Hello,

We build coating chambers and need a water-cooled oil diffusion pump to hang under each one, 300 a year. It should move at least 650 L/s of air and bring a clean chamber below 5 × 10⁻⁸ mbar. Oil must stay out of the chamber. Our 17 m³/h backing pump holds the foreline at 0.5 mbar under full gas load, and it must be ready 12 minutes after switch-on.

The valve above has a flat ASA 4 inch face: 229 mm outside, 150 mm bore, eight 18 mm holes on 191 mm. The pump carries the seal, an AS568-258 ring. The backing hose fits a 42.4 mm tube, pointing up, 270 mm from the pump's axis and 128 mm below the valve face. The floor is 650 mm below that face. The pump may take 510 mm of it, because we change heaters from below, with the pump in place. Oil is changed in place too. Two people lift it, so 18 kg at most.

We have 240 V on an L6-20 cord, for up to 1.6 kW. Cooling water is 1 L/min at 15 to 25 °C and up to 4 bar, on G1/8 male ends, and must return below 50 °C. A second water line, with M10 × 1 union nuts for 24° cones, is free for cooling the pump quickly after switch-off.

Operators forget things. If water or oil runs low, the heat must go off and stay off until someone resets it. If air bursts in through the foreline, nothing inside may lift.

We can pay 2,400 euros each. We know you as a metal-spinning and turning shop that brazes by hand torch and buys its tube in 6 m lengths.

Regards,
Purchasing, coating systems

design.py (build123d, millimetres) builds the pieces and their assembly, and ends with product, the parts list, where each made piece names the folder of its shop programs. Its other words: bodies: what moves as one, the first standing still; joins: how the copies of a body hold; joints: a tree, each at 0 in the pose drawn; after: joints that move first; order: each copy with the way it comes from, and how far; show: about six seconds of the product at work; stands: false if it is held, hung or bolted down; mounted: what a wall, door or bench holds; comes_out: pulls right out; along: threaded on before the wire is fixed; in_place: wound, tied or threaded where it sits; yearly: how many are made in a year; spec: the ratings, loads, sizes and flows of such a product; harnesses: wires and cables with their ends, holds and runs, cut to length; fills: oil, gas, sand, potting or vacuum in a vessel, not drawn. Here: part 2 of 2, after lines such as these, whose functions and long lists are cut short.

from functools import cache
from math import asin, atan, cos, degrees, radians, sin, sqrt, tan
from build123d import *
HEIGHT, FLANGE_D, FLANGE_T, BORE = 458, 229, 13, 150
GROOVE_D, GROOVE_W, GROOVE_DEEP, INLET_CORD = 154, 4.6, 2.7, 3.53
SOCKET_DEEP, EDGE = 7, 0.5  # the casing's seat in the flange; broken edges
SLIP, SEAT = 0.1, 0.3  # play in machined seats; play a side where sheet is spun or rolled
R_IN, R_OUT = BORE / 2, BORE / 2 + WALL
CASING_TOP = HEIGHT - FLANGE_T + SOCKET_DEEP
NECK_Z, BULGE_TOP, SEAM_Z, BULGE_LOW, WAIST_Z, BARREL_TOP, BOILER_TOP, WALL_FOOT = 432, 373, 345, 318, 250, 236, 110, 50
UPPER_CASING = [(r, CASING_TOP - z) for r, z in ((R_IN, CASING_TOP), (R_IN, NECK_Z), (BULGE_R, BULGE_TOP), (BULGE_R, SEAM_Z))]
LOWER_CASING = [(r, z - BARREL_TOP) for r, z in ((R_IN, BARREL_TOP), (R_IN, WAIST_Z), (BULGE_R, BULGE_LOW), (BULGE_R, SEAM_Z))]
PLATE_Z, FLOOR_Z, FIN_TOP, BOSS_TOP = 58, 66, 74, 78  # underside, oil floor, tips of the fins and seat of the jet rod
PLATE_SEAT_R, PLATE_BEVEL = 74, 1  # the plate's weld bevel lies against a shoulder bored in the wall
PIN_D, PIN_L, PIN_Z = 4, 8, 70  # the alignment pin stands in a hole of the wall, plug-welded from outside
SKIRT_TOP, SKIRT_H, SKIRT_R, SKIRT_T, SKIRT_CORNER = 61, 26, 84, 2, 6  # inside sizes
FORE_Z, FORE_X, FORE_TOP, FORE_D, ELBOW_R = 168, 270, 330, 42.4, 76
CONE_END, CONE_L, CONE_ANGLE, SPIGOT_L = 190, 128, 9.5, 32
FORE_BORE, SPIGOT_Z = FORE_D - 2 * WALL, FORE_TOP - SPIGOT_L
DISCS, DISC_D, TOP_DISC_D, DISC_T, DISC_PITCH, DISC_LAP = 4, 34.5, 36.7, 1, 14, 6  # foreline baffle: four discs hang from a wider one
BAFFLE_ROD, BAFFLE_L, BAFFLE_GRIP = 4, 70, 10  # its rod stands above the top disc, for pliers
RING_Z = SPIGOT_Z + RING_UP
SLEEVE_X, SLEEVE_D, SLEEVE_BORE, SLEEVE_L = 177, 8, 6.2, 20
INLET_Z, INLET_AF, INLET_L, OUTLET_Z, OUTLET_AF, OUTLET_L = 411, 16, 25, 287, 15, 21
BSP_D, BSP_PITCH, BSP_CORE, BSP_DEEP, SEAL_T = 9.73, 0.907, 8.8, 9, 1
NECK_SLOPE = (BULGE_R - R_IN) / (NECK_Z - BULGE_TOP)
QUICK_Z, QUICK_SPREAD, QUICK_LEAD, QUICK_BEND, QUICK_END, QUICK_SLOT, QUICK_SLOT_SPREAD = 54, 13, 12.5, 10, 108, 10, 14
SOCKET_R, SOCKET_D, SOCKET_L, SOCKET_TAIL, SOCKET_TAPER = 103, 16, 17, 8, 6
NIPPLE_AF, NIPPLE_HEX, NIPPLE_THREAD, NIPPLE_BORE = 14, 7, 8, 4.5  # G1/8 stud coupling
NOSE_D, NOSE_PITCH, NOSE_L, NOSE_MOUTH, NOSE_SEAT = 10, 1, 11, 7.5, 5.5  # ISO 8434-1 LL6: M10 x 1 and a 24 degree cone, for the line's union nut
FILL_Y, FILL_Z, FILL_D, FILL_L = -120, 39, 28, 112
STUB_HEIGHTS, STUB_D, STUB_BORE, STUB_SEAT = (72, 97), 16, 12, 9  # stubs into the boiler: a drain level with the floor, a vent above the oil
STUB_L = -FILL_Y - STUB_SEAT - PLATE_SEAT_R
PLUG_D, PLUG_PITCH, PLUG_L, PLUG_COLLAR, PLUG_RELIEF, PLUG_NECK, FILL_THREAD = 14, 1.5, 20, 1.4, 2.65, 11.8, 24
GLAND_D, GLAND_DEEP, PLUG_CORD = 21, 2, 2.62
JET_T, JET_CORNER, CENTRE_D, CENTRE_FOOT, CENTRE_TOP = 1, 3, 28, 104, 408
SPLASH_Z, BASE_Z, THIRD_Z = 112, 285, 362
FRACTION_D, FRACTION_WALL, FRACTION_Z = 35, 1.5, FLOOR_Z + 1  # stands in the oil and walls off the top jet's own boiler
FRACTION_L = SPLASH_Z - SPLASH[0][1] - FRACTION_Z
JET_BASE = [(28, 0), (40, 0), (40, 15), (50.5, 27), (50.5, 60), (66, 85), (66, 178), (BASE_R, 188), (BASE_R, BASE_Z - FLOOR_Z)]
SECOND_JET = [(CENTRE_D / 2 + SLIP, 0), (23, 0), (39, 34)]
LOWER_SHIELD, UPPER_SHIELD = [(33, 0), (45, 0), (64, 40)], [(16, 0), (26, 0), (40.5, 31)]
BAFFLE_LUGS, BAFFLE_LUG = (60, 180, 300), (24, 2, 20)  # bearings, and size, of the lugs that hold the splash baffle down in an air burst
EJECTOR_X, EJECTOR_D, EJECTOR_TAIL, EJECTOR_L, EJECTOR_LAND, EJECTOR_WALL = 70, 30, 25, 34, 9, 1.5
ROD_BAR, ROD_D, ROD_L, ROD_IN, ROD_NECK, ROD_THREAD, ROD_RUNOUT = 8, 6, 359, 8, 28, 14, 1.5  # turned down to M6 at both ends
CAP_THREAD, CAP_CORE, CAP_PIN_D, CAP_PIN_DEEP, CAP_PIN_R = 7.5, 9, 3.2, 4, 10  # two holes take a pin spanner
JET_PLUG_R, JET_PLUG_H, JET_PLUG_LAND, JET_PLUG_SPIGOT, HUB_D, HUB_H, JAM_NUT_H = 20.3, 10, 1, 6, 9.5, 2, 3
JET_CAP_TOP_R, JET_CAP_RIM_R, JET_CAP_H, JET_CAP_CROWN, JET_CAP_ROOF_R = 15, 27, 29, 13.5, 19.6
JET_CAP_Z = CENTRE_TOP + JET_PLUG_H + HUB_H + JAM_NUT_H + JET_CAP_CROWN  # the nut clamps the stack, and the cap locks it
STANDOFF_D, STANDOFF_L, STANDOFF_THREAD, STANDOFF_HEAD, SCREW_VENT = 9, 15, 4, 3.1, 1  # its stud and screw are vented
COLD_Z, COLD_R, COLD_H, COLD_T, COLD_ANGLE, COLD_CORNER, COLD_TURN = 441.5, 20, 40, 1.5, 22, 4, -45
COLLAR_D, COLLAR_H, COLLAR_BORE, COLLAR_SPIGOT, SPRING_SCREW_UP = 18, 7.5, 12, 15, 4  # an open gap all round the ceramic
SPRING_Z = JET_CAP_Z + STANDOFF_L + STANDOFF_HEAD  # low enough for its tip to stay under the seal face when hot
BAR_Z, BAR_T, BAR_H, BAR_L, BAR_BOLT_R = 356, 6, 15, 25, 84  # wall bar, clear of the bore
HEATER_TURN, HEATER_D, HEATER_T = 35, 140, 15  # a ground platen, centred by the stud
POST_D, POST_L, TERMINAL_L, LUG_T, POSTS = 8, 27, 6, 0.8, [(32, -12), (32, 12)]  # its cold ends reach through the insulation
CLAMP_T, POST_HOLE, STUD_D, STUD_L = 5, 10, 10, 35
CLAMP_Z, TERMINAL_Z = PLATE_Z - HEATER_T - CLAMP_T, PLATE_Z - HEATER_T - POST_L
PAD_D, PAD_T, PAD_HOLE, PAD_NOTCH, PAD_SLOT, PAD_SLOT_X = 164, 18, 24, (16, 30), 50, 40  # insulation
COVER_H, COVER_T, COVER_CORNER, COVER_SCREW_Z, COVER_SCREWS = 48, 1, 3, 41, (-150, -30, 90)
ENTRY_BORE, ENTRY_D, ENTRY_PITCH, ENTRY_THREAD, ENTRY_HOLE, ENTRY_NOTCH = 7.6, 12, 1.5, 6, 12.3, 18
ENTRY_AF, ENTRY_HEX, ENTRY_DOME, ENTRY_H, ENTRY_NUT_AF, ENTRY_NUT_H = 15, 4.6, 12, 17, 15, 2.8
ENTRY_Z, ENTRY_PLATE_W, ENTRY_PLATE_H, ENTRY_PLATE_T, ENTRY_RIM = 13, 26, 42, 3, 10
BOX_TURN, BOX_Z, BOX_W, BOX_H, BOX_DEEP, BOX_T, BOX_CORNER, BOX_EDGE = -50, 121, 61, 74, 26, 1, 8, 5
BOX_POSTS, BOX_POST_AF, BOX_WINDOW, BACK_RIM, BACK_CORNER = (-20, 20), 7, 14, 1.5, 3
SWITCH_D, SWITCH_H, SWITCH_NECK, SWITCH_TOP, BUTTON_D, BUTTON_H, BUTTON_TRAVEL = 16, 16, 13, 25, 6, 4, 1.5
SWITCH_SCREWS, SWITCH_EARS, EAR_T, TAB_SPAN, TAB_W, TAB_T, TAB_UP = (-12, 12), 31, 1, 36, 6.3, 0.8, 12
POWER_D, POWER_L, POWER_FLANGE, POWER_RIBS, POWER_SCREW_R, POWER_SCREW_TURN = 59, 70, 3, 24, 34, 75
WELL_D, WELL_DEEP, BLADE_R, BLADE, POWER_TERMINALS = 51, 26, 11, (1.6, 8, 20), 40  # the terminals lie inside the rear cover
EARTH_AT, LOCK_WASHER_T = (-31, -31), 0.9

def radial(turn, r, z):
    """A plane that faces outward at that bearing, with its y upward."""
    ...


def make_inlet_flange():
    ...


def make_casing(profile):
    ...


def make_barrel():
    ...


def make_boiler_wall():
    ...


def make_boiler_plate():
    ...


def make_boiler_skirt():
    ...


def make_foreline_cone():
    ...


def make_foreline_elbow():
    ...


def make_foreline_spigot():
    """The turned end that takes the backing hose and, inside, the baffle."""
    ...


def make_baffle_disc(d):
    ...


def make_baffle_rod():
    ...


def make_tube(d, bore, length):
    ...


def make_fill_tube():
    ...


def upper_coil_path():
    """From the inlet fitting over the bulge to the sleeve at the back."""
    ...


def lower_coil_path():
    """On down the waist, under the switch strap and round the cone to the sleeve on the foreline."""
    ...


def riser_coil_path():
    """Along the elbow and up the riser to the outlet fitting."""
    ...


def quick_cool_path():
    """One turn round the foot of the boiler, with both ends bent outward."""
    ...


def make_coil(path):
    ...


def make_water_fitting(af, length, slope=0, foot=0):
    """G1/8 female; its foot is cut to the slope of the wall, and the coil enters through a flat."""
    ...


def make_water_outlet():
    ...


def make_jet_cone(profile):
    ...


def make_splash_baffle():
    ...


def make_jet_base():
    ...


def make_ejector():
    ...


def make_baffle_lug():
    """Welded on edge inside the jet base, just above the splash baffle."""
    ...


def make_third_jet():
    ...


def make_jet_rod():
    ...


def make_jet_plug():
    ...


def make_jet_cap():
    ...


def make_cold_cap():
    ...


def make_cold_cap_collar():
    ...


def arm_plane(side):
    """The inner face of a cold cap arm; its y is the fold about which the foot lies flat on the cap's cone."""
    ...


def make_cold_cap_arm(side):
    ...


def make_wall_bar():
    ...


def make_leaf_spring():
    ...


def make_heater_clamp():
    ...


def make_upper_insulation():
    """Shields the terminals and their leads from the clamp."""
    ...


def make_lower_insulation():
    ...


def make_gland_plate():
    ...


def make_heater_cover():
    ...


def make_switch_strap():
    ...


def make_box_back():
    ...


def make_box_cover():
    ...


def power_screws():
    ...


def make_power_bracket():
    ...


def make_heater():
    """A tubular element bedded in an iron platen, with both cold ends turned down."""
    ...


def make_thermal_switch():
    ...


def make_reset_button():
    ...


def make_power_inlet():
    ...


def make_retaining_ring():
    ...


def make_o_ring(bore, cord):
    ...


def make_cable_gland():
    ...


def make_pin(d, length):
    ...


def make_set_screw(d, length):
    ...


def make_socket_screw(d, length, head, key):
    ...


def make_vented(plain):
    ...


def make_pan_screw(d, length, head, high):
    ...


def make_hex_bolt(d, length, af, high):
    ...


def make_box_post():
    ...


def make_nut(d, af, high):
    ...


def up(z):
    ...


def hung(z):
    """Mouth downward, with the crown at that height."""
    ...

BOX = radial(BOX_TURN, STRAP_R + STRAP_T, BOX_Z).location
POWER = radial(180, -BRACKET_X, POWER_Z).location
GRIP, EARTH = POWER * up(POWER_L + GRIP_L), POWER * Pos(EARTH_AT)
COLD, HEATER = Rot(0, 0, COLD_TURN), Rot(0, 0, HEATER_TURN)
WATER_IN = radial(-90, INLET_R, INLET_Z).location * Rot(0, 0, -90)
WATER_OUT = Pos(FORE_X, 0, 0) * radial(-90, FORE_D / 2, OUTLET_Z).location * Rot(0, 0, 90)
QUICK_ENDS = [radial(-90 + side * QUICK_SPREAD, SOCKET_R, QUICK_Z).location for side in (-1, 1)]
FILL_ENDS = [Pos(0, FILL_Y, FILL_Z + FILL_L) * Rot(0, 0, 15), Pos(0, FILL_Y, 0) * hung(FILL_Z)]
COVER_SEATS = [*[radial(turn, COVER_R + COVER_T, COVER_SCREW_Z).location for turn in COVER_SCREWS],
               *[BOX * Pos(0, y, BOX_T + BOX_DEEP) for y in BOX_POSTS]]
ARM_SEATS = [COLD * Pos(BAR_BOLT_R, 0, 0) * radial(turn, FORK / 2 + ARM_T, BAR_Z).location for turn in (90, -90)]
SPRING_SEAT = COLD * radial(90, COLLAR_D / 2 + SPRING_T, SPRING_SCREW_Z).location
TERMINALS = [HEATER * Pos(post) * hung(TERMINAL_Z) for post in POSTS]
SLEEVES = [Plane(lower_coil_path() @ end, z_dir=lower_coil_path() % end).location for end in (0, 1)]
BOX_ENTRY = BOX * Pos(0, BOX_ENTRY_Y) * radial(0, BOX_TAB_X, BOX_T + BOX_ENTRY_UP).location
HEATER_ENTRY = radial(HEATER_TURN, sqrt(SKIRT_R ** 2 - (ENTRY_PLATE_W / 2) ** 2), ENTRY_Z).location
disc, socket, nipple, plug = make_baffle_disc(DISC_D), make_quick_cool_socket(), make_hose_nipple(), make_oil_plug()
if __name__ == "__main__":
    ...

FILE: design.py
    plug_ring, gland, post, washer = make_o_ring(PLUG_D, PLUG_CORD), make_cable_gland(), make_box_post(), make_tube(9, 4.3, 0.8)
    cover_screw, switch_screw, inlet_screw = make_socket_screw(4, 8, 7, 3), make_pan_screw(3, 6, 5.6, 2.4), make_pan_screw(4, 8, 8, 3.1)
    nut, lock_washer, sleeve = make_nut(4, 7, 3.2), make_tube(7.6, 4.1, LOCK_WASHER_T), make_tube(SLEEVE_D, SLEEVE_BORE, SLEEVE_L)
    stub, gland_nut = make_tube(STUB_D - SLIP, STUB_BORE, STUB_L), make_nut(ENTRY_D, ENTRY_NUT_AF, ENTRY_NUT_H)
    lug = make_baffle_lug()
    assembly = Compound(children=[
        up(HEIGHT) * make_inlet_flange(),  # Inlet flange-1
        hung(CASING_TOP) * make_casing(UPPER_CASING),  # Upper casing-1
        up(BARREL_TOP) * make_casing(LOWER_CASING),  # Lower casing-1
        up(BOILER_TOP) * make_barrel(),  # Barrel-1
        up(WALL_FOOT) * make_boiler_wall(),  # Boiler wall-1
        up(PLATE_Z) * make_boiler_plate(),  # Boiler plate-1
        hung(SKIRT_TOP) * make_boiler_skirt(),  # Boiler skirt-1
        *[radial(turn + 180, SLIP - SKIRT_R, COVER_SCREW_Z).location * nut for turn in COVER_SCREWS],  # Cover nut
        Pos(CONE_END, 0, FORE_Z) * Rot(0, -90, 0) * make_foreline_cone(),  # Foreline cone-1
        Location() * make_foreline_elbow(),  # Foreline elbow-1
        Pos(FORE_X, 0, SPIGOT_Z) * make_foreline_spigot(),  # Foreline spigot-1
        Pos(FORE_X, 0, RING_Z + BAFFLE_GRIP - BAFFLE_L) * make_baffle_rod(),  # Baffle rod-1
        Pos(FORE_X, 0, RING_Z - DISC_T) * make_baffle_disc(TOP_DISC_D),  # Top baffle disc-1
        *[Pos(FORE_X, 0, RING_Z - DISC_T - k * DISC_PITCH) * Rot(0, 0, 180 * k) * disc for k in range(1, DISCS + 1)],  # Baffle disc
        Pos(FORE_X, 0, RING_Z) * make_retaining_ring(),  # Retaining ring-1
        Pos(0, FILL_Y, FILL_Z) * make_fill_tube(),  # Fill tube-1
        *[radial(-90, PLATE_SEAT_R, z).location * stub for z in STUB_HEIGHTS],  # Fill stub
        *[end * plug for end in FILL_ENDS],  # Oil plug
        *[end * up(-GLAND_DEEP / 2) * plug_ring for end in FILL_ENDS],  # Plug O-ring
        up(HEIGHT - GROOVE_DEEP + INLET_CORD / 2) * make_o_ring(GROOVE_D, INLET_CORD),  # Inlet O-ring-1
        Location() * make_coil(upper_coil_path()),  # Upper coil-1
        Location() * make_coil(lower_coil_path()),  # Lower coil-1
        Location() * make_coil(riser_coil_path()),  # Riser coil-1
        *[joint * up(-SLEEVE_L / 2) * sleeve for joint in SLEEVES],  # Coil sleeve
        WATER_IN * make_water_fitting(INLET_AF, INLET_L, NECK_SLOPE),  # Water inlet-1
        WATER_OUT * make_water_outlet(),  # Water outlet-1
        up(QUICK_Z) * make_coil(quick_cool_path()),  # Quick cool coil-1
        *[end * socket for end in QUICK_ENDS],  # Quick cool socket
        *[end * up(SOCKET_L) * make_tube(13.5, 10.2, SEAL_T) for end in QUICK_ENDS],  # Sealing ring
        *[end * up(SOCKET_L + SEAL_T) * nipple for end in QUICK_ENDS],  # Hose nipple
        radial(180, R_OUT - EDGE - PIN_L, PIN_Z).location * make_pin(PIN_D, PIN_L),  # Alignment pin-1
        up(BOSS_TOP - ROD_IN) * make_jet_rod(),  # Jet rod-1
        hung(SPLASH_Z) * make_splash_baffle(),  # Splash baffle-1
        up(FRACTION_Z) * make_tube(FRACTION_D, FRACTION_D - 2 * FRACTION_WALL, FRACTION_L),  # Fractionating tube-1
        hung(BASE_Z) * make_jet_base(),  # Jet base-1
        radial(0, EJECTOR_X, FORE_Z).location * make_ejector(),  # Ejector-1
        *[Rot(0, 0, turn) * Pos(JET_BASE[6][0] - SLIP / 2, 0, SPLASH_Z + JET_T + SEAT) * lug for turn in BAFFLE_LUGS],  # Baffle lug
        hung(THIRD_Z) * make_third_jet(),  # Third jet-1
        hung(BASE_Z + 2 * JET_T) * make_jet_cone(LOWER_SHIELD),  # Lower drip shield-1
        up(CENTRE_FOOT) * make_tube(CENTRE_D, CENTRE_D - 2 * JET_T, CENTRE_TOP - CENTRE_FOOT),  # Centre tube-1
        hung(THIRD_Z + JET_T) * make_jet_cone(SECOND_JET),  # Second jet-1
        hung(THIRD_Z + 2 * JET_T) * make_jet_cone(UPPER_SHIELD),  # Upper drip shield-1
        up(CENTRE_TOP) * make_jet_plug(),  # Jet plug-1
        up(CENTRE_TOP + JET_PLUG_H + HUB_H) * make_nut(ROD_D, 10, JAM_NUT_H),  # Jam nut-1
        hung(JET_CAP_Z) * make_jet_cap(),  # Jet cap-1
        up(JET_CAP_Z + 6) * make_vented(make_set_screw(STANDOFF_THREAD, 12)),  # Standoff stud-1
        up(JET_CAP_Z) * make_tube(STANDOFF_D, STANDOFF_THREAD, STANDOFF_L),  # Ceramic standoff-1
        up(JET_CAP_Z + STANDOFF_L) * make_vented(make_pan_screw(STANDOFF_THREAD, 6, 8, STANDOFF_HEAD)),  # Standoff screw-1
        hung(COLD_Z) * make_cold_cap(),  # Cold cap-1
        COLD * up(COLD_Z + COLD_T) * make_cold_cap_collar(),  # Cold cap collar-1
        COLD * arm_plane(1).location * make_cold_cap_arm(1),  # Right arm-1
        COLD * arm_plane(-1).location * make_cold_cap_arm(-1),  # Left arm-1
        COLD * Pos(BAR_BOLT_R, 0, BAR_Z) * Rot(90, 0, 0) * make_wall_bar(),  # Wall bar-1
        ARM_SEATS[0] * make_socket_screw(5, 16, 8.5, 4),  # Arm bolt-1
        ARM_SEATS[1] * make_nut(5, 8, 4.7),  # Arm nut-1
        COLD * Pos(0, COLLAR_D / 2, SPRING_Z) * Rot(0, 0, 90) * make_leaf_spring(),  # Leaf spring-1
        SPRING_SEAT * make_tube(7, 3.2, 0.5),  # Leaf washer-1
        SPRING_SEAT * up(0.5) * make_pan_screw(3, 4, 5.6, 2.4),  # Spring screw-1
        hung(PLATE_Z) * make_pin(STUD_D, STUD_L),  # Boiler stud-1
        HEATER * up(PLATE_Z - HEATER_T) * make_heater(),  # Heater-1
        HEATER * up(CLAMP_Z) * make_heater_clamp(),  # Heater clamp-1
        hung(CLAMP_Z) * make_tube(20, 10.5, 2),  # Clamp washer-1
        hung(CLAMP_Z - 2) * make_nut(STUD_D, 16, 8.4),  # Clamp nut-1
        *[seat * up(LUG_T + LOCK_WASHER_T) * nut for seat in TERMINALS],  # Terminal nut
        HEATER * up(COVER_T) * make_lower_insulation(),  # Lower insulation-1
        HEATER * up(COVER_T + PAD_T) * make_upper_insulation(),  # Upper insulation-1
        up(COVER_T) * make_heater_cover(),  # Heater cover-1
        BOX * Rot(0, 0, 90) * make_switch_strap(),  # Switch strap-1
        BOX * make_box_back(),  # Box back-1
        BOX * up(BOX_T) * make_thermal_switch(),  # Thermal switch-1
        BOX * up(BOX_T + SWITCH_TOP - BUTTON_H) * make_reset_button(),  # Reset button-1
        *[BOX * Pos(0, y, BOX_T + EAR_T) * switch_screw for y in SWITCH_SCREWS],  # Switch screw
        *[BOX * Pos(0, y, BOX_T) * post for y in BOX_POSTS],  # Box post
        BOX * up(BOX_T) * make_box_cover(),  # Box cover-1
        HEATER_ENTRY * make_gland_plate(),  # Gland plate-1
        *[entry * gland for entry in (BOX_ENTRY, HEATER_ENTRY)],  # Cable gland
        *[seat * gland_nut for seat in (BOX_ENTRY * hung(-BOX_T), HEATER_ENTRY * hung(-ENTRY_PLATE_T))],  # Gland nut
        *[seat * washer for seat in COVER_SEATS],  # Cover washer
        *[seat * up(0.8) * cover_screw for seat in COVER_SEATS],  # Cover screw
        POWER * make_power_bracket(),  # Power bracket-1
        POWER * make_power_inlet(),  # Power inlet-1
        *[POWER * place * up(POWER_FLANGE) * inlet_screw for place in power_screws()],  # Inlet screw
        *[seat * up(LUG_T) * lock_washer for seat in (EARTH, *TERMINALS)],  # Lock washer
        EARTH * up(LUG_T + LOCK_WASHER_T) * make_hex_bolt(4, 8, 7, 2.8),  # Earth screw-1
    ])

STAINLESS, OLIVE = "stainless steel 304", "#5d6334 paint"


def made(material, finish, *names, **more):
    return {name: {"folder": name.lower().replace(" ", "_"), "material": material, "finish": finish, **more} for name in names}


def thread(male, d, pitch, start, end, x=0, y=0):
    return {"male": male, "d": d, "pitch": pitch, "from": [x, y, start], "to": [x, y, end]}


def at(place, x=0, y=0, z=0):
    return list((place * Pos(x, y, z)).position)


def way(place, x=0, y=0, z=1):
    return list(Vector(at(place, x, y, z)) - place.position)


def put(copies, side, travel):
    return {"put": copies.split(", "), "from": side, "travel": travel}


def joined(how, *chains):
    """Each copy of a chain to the next."""
    return [[a, b, how] for chain in chains for a, b in zip(chain.split(", "), chain.split(", ")[1:])]


ABOVE, BELOW, RIGHT, LEFT, FRONT = [0, 0, 1], [0, 0, -1], [1, 0, 0], [-1, 0, 0], [0, -1, 0]
UNSCREW = 360 * (PLUG_L + EDGE) / PLUG_PITCH
SWITCH = "manual-reset thermal cut-out switch, opens at 149 C, 250 V 16 A"
LEAD = "AWG14 nickel mica-glass {} 600 V"  # UL 5107 heater wire, good for 450 C, with bare nickel lugs

product = {
    "name": "Oil diffusion vacuum pump, 4 inch",
    "yearly": 300,
    "pieces": {
        **made(STAINLESS, OLIVE, "Upper casing", "Lower casing", "Barrel", "Boiler wall", "Foreline cone", inside="stainless steel"),
        # only outsides are painted: bores, threads, seal faces and the earth screw's seat stay bare
        **made(STAINLESS, OLIVE, "Foreline elbow", "Boiler skirt", "Fill stub", "Quick cool coil", "Power bracket", "Gland plate"),
        **made(STAINLESS, OLIVE, "Fill tube", threads=[thread(False, PLUG_D, PLUG_PITCH, GLAND_DEEP, FILL_THREAD),
                                                       thread(False, PLUG_D, PLUG_PITCH, FILL_L - GLAND_DEEP, FILL_L - FILL_THREAD)]),
        **made(STAINLESS, OLIVE, "Oil plug", threads=[thread(True, PLUG_D, PLUG_PITCH, -PLUG_COLLAR - PLUG_RELIEF, -PLUG_L)]),
        **made(STAINLESS, OLIVE, "Quick cool socket", threads=[thread(False, BSP_D, BSP_PITCH, SOCKET_L, SOCKET_L - BSP_DEEP)]),
        **made("brass C360", OLIVE, "Water inlet", "Water outlet", inside="bronze"),
        **made("copper", OLIVE, "Upper coil", "Coil sleeve", "Lower coil", "Riser coil"),
        **made("copper", "copper", "Wall bar", "Switch strap"),
        **made("copper", "nickel", "Cold cap", "Cold cap collar", "Right arm", "Left arm"),
        **made(STAINLESS, "stainless steel", "Inlet flange"),  # its rim and back are painted with the body
        **made(STAINLESS, "stainless steel", "Foreline spigot", "Baffle rod", "Top baffle disc", "Baffle disc", "Splash baffle", "Fractionating tube",
               "Jet base", "Ejector", "Baffle lug", "Third jet", "Second jet", "Centre tube", "Lower drip shield", "Upper drip shield", "Jet plug", "Heater clamp"),
        **made(STAINLESS, "stainless steel", "Boiler plate", threads=[thread(False, ROD_D, 1, BOSS_TOP - PLATE_Z - ROD_RUNOUT, BOSS_TOP - PLATE_Z - ROD_IN - 2)]),
        **made(STAINLESS, "stainless steel", "Jet rod", threads=[thread(True, ROD_D, 1, 0, ROD_IN - ROD_RUNOUT), thread(True, ROD_D, 1, ROD_L, ROD_L - ROD_THREAD)]),
        **made(STAINLESS, "stainless steel", "Jet cap", threads=[thread(False, STANDOFF_THREAD, 0.7, 0, JET_CAP_CROWN - CAP_CORE),
                                                                 thread(False, ROD_D, 1, JET_CAP_CROWN, JET_CAP_CROWN - CAP_THREAD)]),
        **made("stainless spring steel 301", "stainless steel", "Leaf spring", flexible=True),
        **made("ceramic machinable", "white ceramic", "Ceramic standoff"),
        **made("ceramic fibre board", "white felt", "Lower insulation", "Upper insulation"),
        **made("aluminium 3003-H14", "aluminium", "Heater cover", "Box back", "Box cover"),
        "Heater": {"bought": "platen heating element for diffusion pumps, 240 V 1450 W, 140 x 15, ground face, M4 terminals", "material": "cast iron",
                   "finish": "blackened steel", "grams": 1500, "threads": [thread(True, 4, 0.7, -POST_L, -POST_L - TERMINAL_L, *post) for post in POSTS]},
        "Hose nipple": {"bought": "straight stud coupling ISO 8434-1 LL6, G1/8 to M10 x 1 with 24 degree cone, brass", "material": "brass", "finish": "bronze", "grams": 17,
                        "threads": [thread(True, BSP_D, BSP_PITCH, -SEAL_T, -NIPPLE_THREAD),
                                    thread(True, NOSE_D, NOSE_PITCH, NIPPLE_HEX + NOSE_PITCH, NIPPLE_HEX + NOSE_L)]},
        "Thermal switch": {"bought": SWITCH, "material": "phenolic", "finish": "black plastic", "grams": 9},
        "Reset button": {"bought": SWITCH, "material": "phenolic", "finish": "light grey plastic", "grams": 0.3},
        "Power inlet": {"bought": "flanged mains inlet NEMA L6-20P, 250 V 20 A, with rear cover and cord grip", "material": "PA6", "finish": "black plastic", "grams": 150},
        "Inlet O-ring": {"bought": "O-ring AS568-258, butyl, 152 x 3.53", "material": "rubber", "finish": "black rubber", "grams": 6},
        "Plug O-ring": {"bought": "O-ring AS568-113, FKM, 13.94 x 2.62", "material": "rubber FKM", "finish": "black rubber", "grams": 0.5},
        "Sealing ring": {"bought": "copper sealing ring DIN 7603 A, 10 x 13.5 x 1", "material": "copper", "finish": "copper", "grams": 0.6},
        "Cable gland": {"bought": "brass cable gland M12 x 1.5, cable 6 to 8 mm, FKM seal for 200 C", "material": "brass", "finish": "nickel", "grams": 15,
                        "threads": [thread(True, ENTRY_D, ENTRY_PITCH, 0, -ENTRY_THREAD)]},
        "Gland nut": {"bought": "brass locknut M12 x 1.5 for cable glands", "material": "brass", "finish": "nickel", "grams": 1.5,
                      "threads": [thread(False, ENTRY_D, ENTRY_PITCH, 0, ENTRY_NUT_H)]},
        "Standoff stud": {"bought": "vented set screw M4 x 12, for vacuum, stainless A2", "material": STAINLESS, "finish": "stainless steel", "grams": 0.8,
                          "threads": [thread(True, STANDOFF_THREAD, 0.7, 0, -12)]},
        "Standoff screw": {"bought": "vented pan head screw M4 x 6, for vacuum, stainless A2", "material": STAINLESS, "finish": "stainless steel", "grams": 1.4,
                           "threads": [thread(True, STANDOFF_THREAD, 0.7, 0, -6)]},
        "Retaining ring": {"bought": "bore circlip DIN 472 37 x 1.5, groove 39 x 1.6, stainless", "material": "stainless spring steel 301",
                           "finish": "stainless steel", "grams": 4},
        "Lock washer": {"bought": "spring lock washer M4, DIN 127 B, 4.1 x 7.6 x 0.9", "material": STAINLESS, "finish": "stainless steel", "grams": 0.2},
        "Boiler stud": {"bought": "weld stud M10 x 35, ISO 13918, stainless A2-70", "material": STAINLESS, "finish": "stainless steel", "grams": 19,
                        "threads": [thread(True, STUD_D, 1.5, 5, STUD_L)]},
        "Box post": {"bought": "male-female hexagon standoff M4 x 25 + 6, 7 across flats, brass", "material": "brass", "finish": "nickel", "grams": 8,
                     "threads": [thread(True, 4, 0.7, 0, -6), thread(False, 4, 0.7, 25, 15)]},
        **{name: {"bought": size, "material": STAINLESS, "finish": "stainless steel"} for name, size in {
            "Alignment pin": "ISO2338 4x8", "Jam nut": "ISO4035 M6",
            "Arm bolt": "ISO4762 M5x16", "Arm nut": "ISO4032 M5", "Leaf washer": "ISO7089 M3", "Spring screw": "ISO7045 M3x4",
            "Cover nut": "ISO4032 M4", "Clamp washer": "ISO7089 M10", "Clamp nut": "ISO4032 M10",
            "Terminal nut": "ISO4032 M4", "Switch screw": "ISO7045 M3x6", "Cover washer": "ISO7089 M4", "Cover screw": "ISO4762 M4x8",
            "Inlet screw": "ISO7045 M4x8", "Earth screw": "ISO4017 M4x8"}.items()},
    },
    "bodies": {"pump": [], "fill plug": ["Oil plug-1"], "drain plug": ["Oil plug-2"], "button": ["Reset button-1"]},
    "joins": [
        *joined("weld",  # TIG, the stud by drawn arc; the boiler plate is sealed from inside and stitched below; seams under the coil are dressed flush
                "Inlet flange-1, Upper casing-1, Lower casing-1, Barrel-1, Boiler wall-1, Boiler plate-1, Boiler stud-1",
                "Alignment pin-1, Boiler wall-1, Boiler skirt-1, Gland plate-1", *[f"Cover nut-{k + 1}, Boiler skirt-1" for k in range(len(COVER_SCREWS))],
                "Barrel-1, Foreline cone-1, Foreline elbow-1, Foreline spigot-1", "Foreline elbow-1, Power bracket-1",
                "Boiler wall-1, Fill stub-1, Fill tube-1, Fill stub-2, Boiler wall-1", "Jet base-1, Ejector-1", "Centre tube-1, Second jet-1, Upper drip shield-1",
                "Third jet-1, Lower drip shield-1", *[f"Baffle lug-{k + 1}, Jet base-1" for k in range(len(BAFFLE_LUGS))],  # the shields by spot welds
                "Splash baffle-1, Fractionating tube-1", "Top baffle disc-1, Baffle rod-1", *[f"Baffle disc-{k + 1}, Baffle rod-1" for k in range(DISCS)]),
        *joined("solder",  # no soft solder: silver braze by torch, free of zinc and cadmium where it sees vacuum
                *[f"Lower coil-1, {name}-1" for name in ("Lower casing", "Barrel", "Foreline cone")],
                "Upper casing-1, Upper coil-1, Lower casing-1", "Upper coil-1, Coil sleeve-1, Lower coil-1, Coil sleeve-2, Riser coil-1, Foreline elbow-1",
                "Upper coil-1, Water inlet-1, Upper casing-1, Wall bar-1", "Riser coil-1, Water outlet-1, Foreline elbow-1",
                "Lower coil-1, Switch strap-1, Boiler wall-1", "Quick cool socket-1, Quick cool coil-1, Quick cool socket-2", "Quick cool coil-1, Boiler wall-1",
                "Right arm-1, Cold cap-1, Left arm-1, Arm nut-1", "Cold cap collar-1, Cold cap-1"),
        *joined("snap", "Retaining ring-1, Foreline spigot-1"),
        *joined("rests", "Splash baffle-1, Boiler plate-1",
                "Top baffle disc-1, Foreline spigot-1", "Inlet O-ring-1, Inlet flange-1", "Upper insulation-1, Lower insulation-1, Heater cover-1"),
    ],
    "joints": [
        *[{"name": name, "type": "screw", "on": "pump", "moves": f"{name} plug", "at": at(end), "axis": way(end), "pitch": PLUG_PITCH,
           "range": [0, UNSCREW], "comes_out": True} for name, end in zip(("fill", "drain"), FILL_ENDS)],
        {"name": "reset", "type": "slide", "on": "pump", "moves": "button", "at": at(BOX, z=SWITCH_TOP), "axis": way(BOX, z=-1), "range": [0, BUTTON_TRAVEL]},
    ],
    "order": [
        {"put": ["Barrel-1"]}, put("Foreline cone-1", RIGHT, 30), put("Lower casing-1", ABOVE, 30), put("Upper casing-1", ABOVE, 30), put("Inlet flange-1", ABOVE, 30),
        put("Foreline elbow-1", RIGHT, 30), put("Foreline spigot-1", ABOVE, 30), put("Power bracket-1", BELOW, 30),
        {"group": "boiler", "steps": [{"put": ["Boiler wall-1"]}, put("Fill stub-1, Fill stub-2", FRONT, 30), put("Boiler plate-1", BELOW, 50),
                                      put("Boiler stud-1", BELOW, 30), put("Boiler skirt-1", BELOW, 50), put("Alignment pin-1", LEFT, 20), put("Fill tube-1", FRONT, 30)]},
        put("@boiler", BELOW, 50),
        put("Quick cool coil-1", BELOW, 60), *[put(f"Quick cool socket-{k + 1}", way(end), 40) for k, end in enumerate(QUICK_ENDS)],
        put("Cover nut-1, Cover nut-2, Cover nut-3, Gland plate-1", BELOW, 20), put("Water inlet-1", FRONT, 30),
        {"group": "riser", "steps": [{"put": ["Riser coil-1"]}, put("Water outlet-1", RIGHT, 30), put("Coil sleeve-2", way(SLEEVES[1], z=-1), 20)]},
        put("@riser", ABOVE, 150),
        # the annealed tube is wound onto the welded and leak-tested body, and brazed along its length
        {"put": ["Upper coil-1"], "in_place": "wound"}, put("Coil sleeve-1", LEFT, 30), {"put": ["Lower coil-1"], "in_place": "wound"},
        # a jig on the inlet flange holds the wall bar for brazing; another sets the second jet on the centre tube
        {"put": ["Wall bar-1"], "path": [way(COLD, -50, 0, 0), [0, 0, 130]]}, put("Switch strap-1", way(BOX), 40),
        put("Jet rod-1", ABOVE, HEIGHT),
        {"group": "splash", "steps": [{"put": ["Splash baffle-1"]}, put("Fractionating tube-1", BELOW, 50)]}, put("@splash", ABOVE, HEIGHT),
        {"group": "base", "steps": [{"put": ["Jet base-1"]}, put("Ejector-1", RIGHT, 50),
                                    put("Baffle lug-1, Baffle lug-2, Baffle lug-3", BELOW, 80)]}, put("@base", ABOVE, HEIGHT),
        {"group": "third jet", "steps": [{"put": ["Third jet-1"]}, put("Lower drip shield-1", ABOVE, 130)]}, put("@third jet", ABOVE, 250),
        {"group": "jet tube", "steps": [{"put": ["Centre tube-1"]}, put("Second jet-1", ABOVE, 100), put("Upper drip shield-1", ABOVE, 100)]}, put("@jet tube", ABOVE, HEIGHT),
        *[put(f"{name}-1", ABOVE, 140) for name in ("Jet plug", "Jam nut", "Jet cap", "Standoff stud", "Ceramic standoff", "Standoff screw")],
        {"group": "cold cap", "steps": [{"put": ["Cold cap-1"]}, put("Cold cap collar-1", ABOVE, 20), put("Right arm-1, Left arm-1", way(COLD, 1, 0, 0), 30),
                                        put("Arm nut-1", way(ARM_SEATS[1]), 10), *[put(copy, way(SPRING_SEAT), 30) for copy in ("Leaf spring-1", "Leaf washer-1", "Spring screw-1")]]},
        {"put": ["@cold cap"], "path": [[0, 0, 20], way(COLD, -10, 0, 5), way(COLD, -15, 0, 35), [0, 0, 70]]},
        {"put": ["Arm bolt-1"], "path": [way(ARM_SEATS[0], z=18), way(COLD, -30, 0, 0), [0, 0, 120]]},
        {"group": "baffle", "steps": [{"put": ["Baffle rod-1"]}, *[put(f"Baffle disc-{k}", ABOVE, 80) for k in range(DISCS, 0, -1)],
                                      put("Top baffle disc-1", ABOVE, 20)]},
        put("@baffle", ABOVE, 160), put("Retaining ring-1", ABOVE, 40),
        *[put(f"{name}-1", BELOW, 60) for name in ("Heater", "Heater clamp", "Clamp washer", "Clamp nut")],
        put("Cable gland-2", way(HEATER_ENTRY), 20), put("Gland nut-2", way(HEATER_ENTRY, z=-1), 10), put("Upper insulation-1", BELOW, 50),
        {"group": "back", "steps": [{"put": ["Box back-1"]}, put("Cable gland-1", way(BOX_ENTRY), 20), put("Gland nut-1", way(BOX_ENTRY, z=-1), 20)]},
        *[put(copies, way(BOX), 40) for copies in ("@back", "Box post-1, Box post-2", "Thermal switch-1, Reset button-1", "Switch screw-1, Switch screw-2")],
        {"put": ["Power inlet-1"], "path": [[-5, 0, 0], [0, 100, 0]]},
        *[{"put": [f"Inlet screw-{k + 1}"], "path": [[-20, 0, 0], way(POWER * place, 15, 0, 0), [0, side * 130, 0]]}
          for k, (place, side) in enumerate(zip(power_screws(), (-1, 1, -1)))],
        put("Lock washer-1", LEFT, 20), put("Earth screw-1", LEFT, 20),
        put("Lock washer-2, Lock washer-3", BELOW, 20), put("Terminal nut-1, Terminal nut-2", BELOW, 20),
        {"group": "cover", "steps": [{"put": ["Heater cover-1"]}, put("Lower insulation-1", ABOVE, 60)]},
        put("@cover", BELOW, 50), put("Box cover-1", way(BOX), 40),
        *[put(f"Cover {name}-{k + 1}", way(seat), 20) for k, seat in enumerate(COVER_SEATS) for name in ("washer", "screw")],
        *[put(f"{name}-{k + 1}", way(end), 30) for k, end in enumerate(QUICK_ENDS) for name in ("Sealing ring", "Hose nipple")],
        *[put(f"{name}-{k + 1}", way(end), 30) for k, end in enumerate(FILL_ENDS) for name in ("Plug O-ring", "Oil plug")],
        put("Inlet O-ring-1", ABOVE, 20),
    ],
    "harnesses": [{
        "name": "Heater circuit", "after": "Inlet screw-3",  # the supply's 20 A two-pole breaker is its fuse and switch
        "ends": {"mains": {"on": "Power inlet-1", "by": "screw", "at": at(POWER, z=POWER_TERMINALS), "out": LEFT,
                           "pins": {pin: at(POWER * Rot(0, 0, 120 * k), BLADE_R, 0, POWER_TERMINALS) for k, pin in enumerate(("L1", "PE", "L2"))}},
                 **{name: {"on": "Thermal switch-1", "by": "flag", "at": at(BOX, side * (TAB_SPAN / 2 - 4), -TAB_W / 2, BOX_T + TAB_UP), "out": BELOW}
                    for name, side in (("s1", 1), ("s2", -1))},
                 **{name: {"on": "Heater-1", "by": "ring M4", "at": at(seat), "out": way(HEATER_ENTRY), "row": BELOW} for name, seat in zip(("h1", "h2"), TERMINALS)},
                 "earth": {"on": "Earth screw-1", "by": "ring M4", "at": at(EARTH), "out": [0, 0.7, 0.7], "row": LEFT, "after": "Earth screw-1"}},
        "holds": {"grip": {"by": "Power inlet-1", "at": at(GRIP, z=-8), "along": LEFT}, "fork": {"at": at(GRIP, z=6), "along": LEFT},
                  "box": {"by": "Cable gland-1", "at": at(BOX_ENTRY, z=ENTRY_HEX), "along": way(BOX_ENTRY, z=-1)},
                  "base": {"by": "Cable gland-2", "at": at(HEATER_ENTRY, z=ENTRY_HEX), "along": way(HEATER_ENTRY, z=-1)}},
        "runs": [["mains", 38, "grip"], {"via": ["grip", 14, "fork"], "cover": "brown sleeve"},  # all sleeves are of glass braid
                 {"via": ["fork", 68, [103, -20, 90], "box"], "cover": "brown sleeve"},
                 ["box", 26, "s1"], ["box", 70, at(BOX, 0, -28, 13), at(BOX, -13, -21, 13), "s2"],
                 {"via": ["fork", 142, [100, 18, 74], [104, 55, 48], at(HEATER_ENTRY, 0, 12, 36), "base"], "cover": "brown sleeve"},
                 ["base", 49, "h1"], ["base", 49, "h2"],
                 {"via": ["fork", 190, [104, 12, 92], [118, 30, 110], [176, 48, 108], [204, 54, 86], "earth"], "cover": "brown sleeve"}],
        "wires": [["L1", "mains.L1", "s1.1", "AWG14 PTFE black 600 V", 6], ["L1 switched", "s2.1", "h1.1", LEAD.format("brown"), 6],
                  ["L2", "mains.L2", "h2.1", LEAD.format("white"), 6], ["PE", "mains.PE", "earth.1", "AWG14 PTFE green-yellow 600 V"]],
    }],
    "spec": {"size": [None, None, HEIGHT], "volts": 240, "watts": 1450, "mbar": 1e-8, "range_c": [15, 240],
             "hot": {"Heater-1": 450, "Boiler plate-1": 275},  # the plate runs from about 255 under the oil to 295 on the heater
             "vacuum": ["Inlet flange-1", "Upper casing-1", "Lower casing-1", "Barrel-1", "Boiler wall-1", "Boiler plate-1",
                        "Foreline cone-1", "Foreline elbow-1", "Foreline spigot-1", "Fill stub-1", "Fill stub-2", "Fill tube-1"],
             "mates": [["Inlet flange-1", "PCD 191"], ["Inlet flange-1", "ASA 4 inch flange", [0, 0, HEIGHT], ABOVE],
                       ["Foreline spigot-1", "hose end 42.4", [FORE_X, 0, FORE_TOP], ABOVE], ["Water inlet-1", "G1/8"], ["Water outlet-1", "G1/8"],
                       ["Hose nipple-1", "M10x1"], ["Hose nipple-2", "M10x1"]],
             "loads": [*[{"in": f"{name} coil-1", "bar": 4} for name in ("Upper", "Lower", "Riser", "Quick cool")],
                       {"joint": "fill", "newton_metres": 8.5}, {"on": "Power inlet-1", "newtons": 100, "way": LEFT}],
             "flows": [{"of": "water", "bar": 4, "in": at(WATER_IN, z=INLET_L - 2), "out": at(WATER_OUT, z=OUTLET_L - 2), "bore": 3.5},
                       {"of": "water", "bar": 4, "bore": 3.5,
                        **{port: at(end, z=SOCKET_L + SEAL_T + NIPPLE_HEX + NOSE_L - 2) for port, end in zip(("in", "out"), QUICK_ENDS)}},
                       {"of": "air", "bar": -1, "in": [-50, 0, HEIGHT - 3], "out": [FORE_X, 0, FORE_TOP - 1], "bore": 8}]},
    "show": [{"move": {"fill": UNSCREW}, "seconds": 2.5}, {"move": {"fill": 0}, "seconds": 2.5},
             {"move": {"reset": BUTTON_TRAVEL}, "seconds": 0.5}, {"move": {"reset": 0}, "seconds": 0.5}],
    "fills": [{"in": "Boiler plate-1", "of": "silicone oil", "litres": 0.3}],
    "stands": False, "mounted": ["Inlet flange-1"],
}
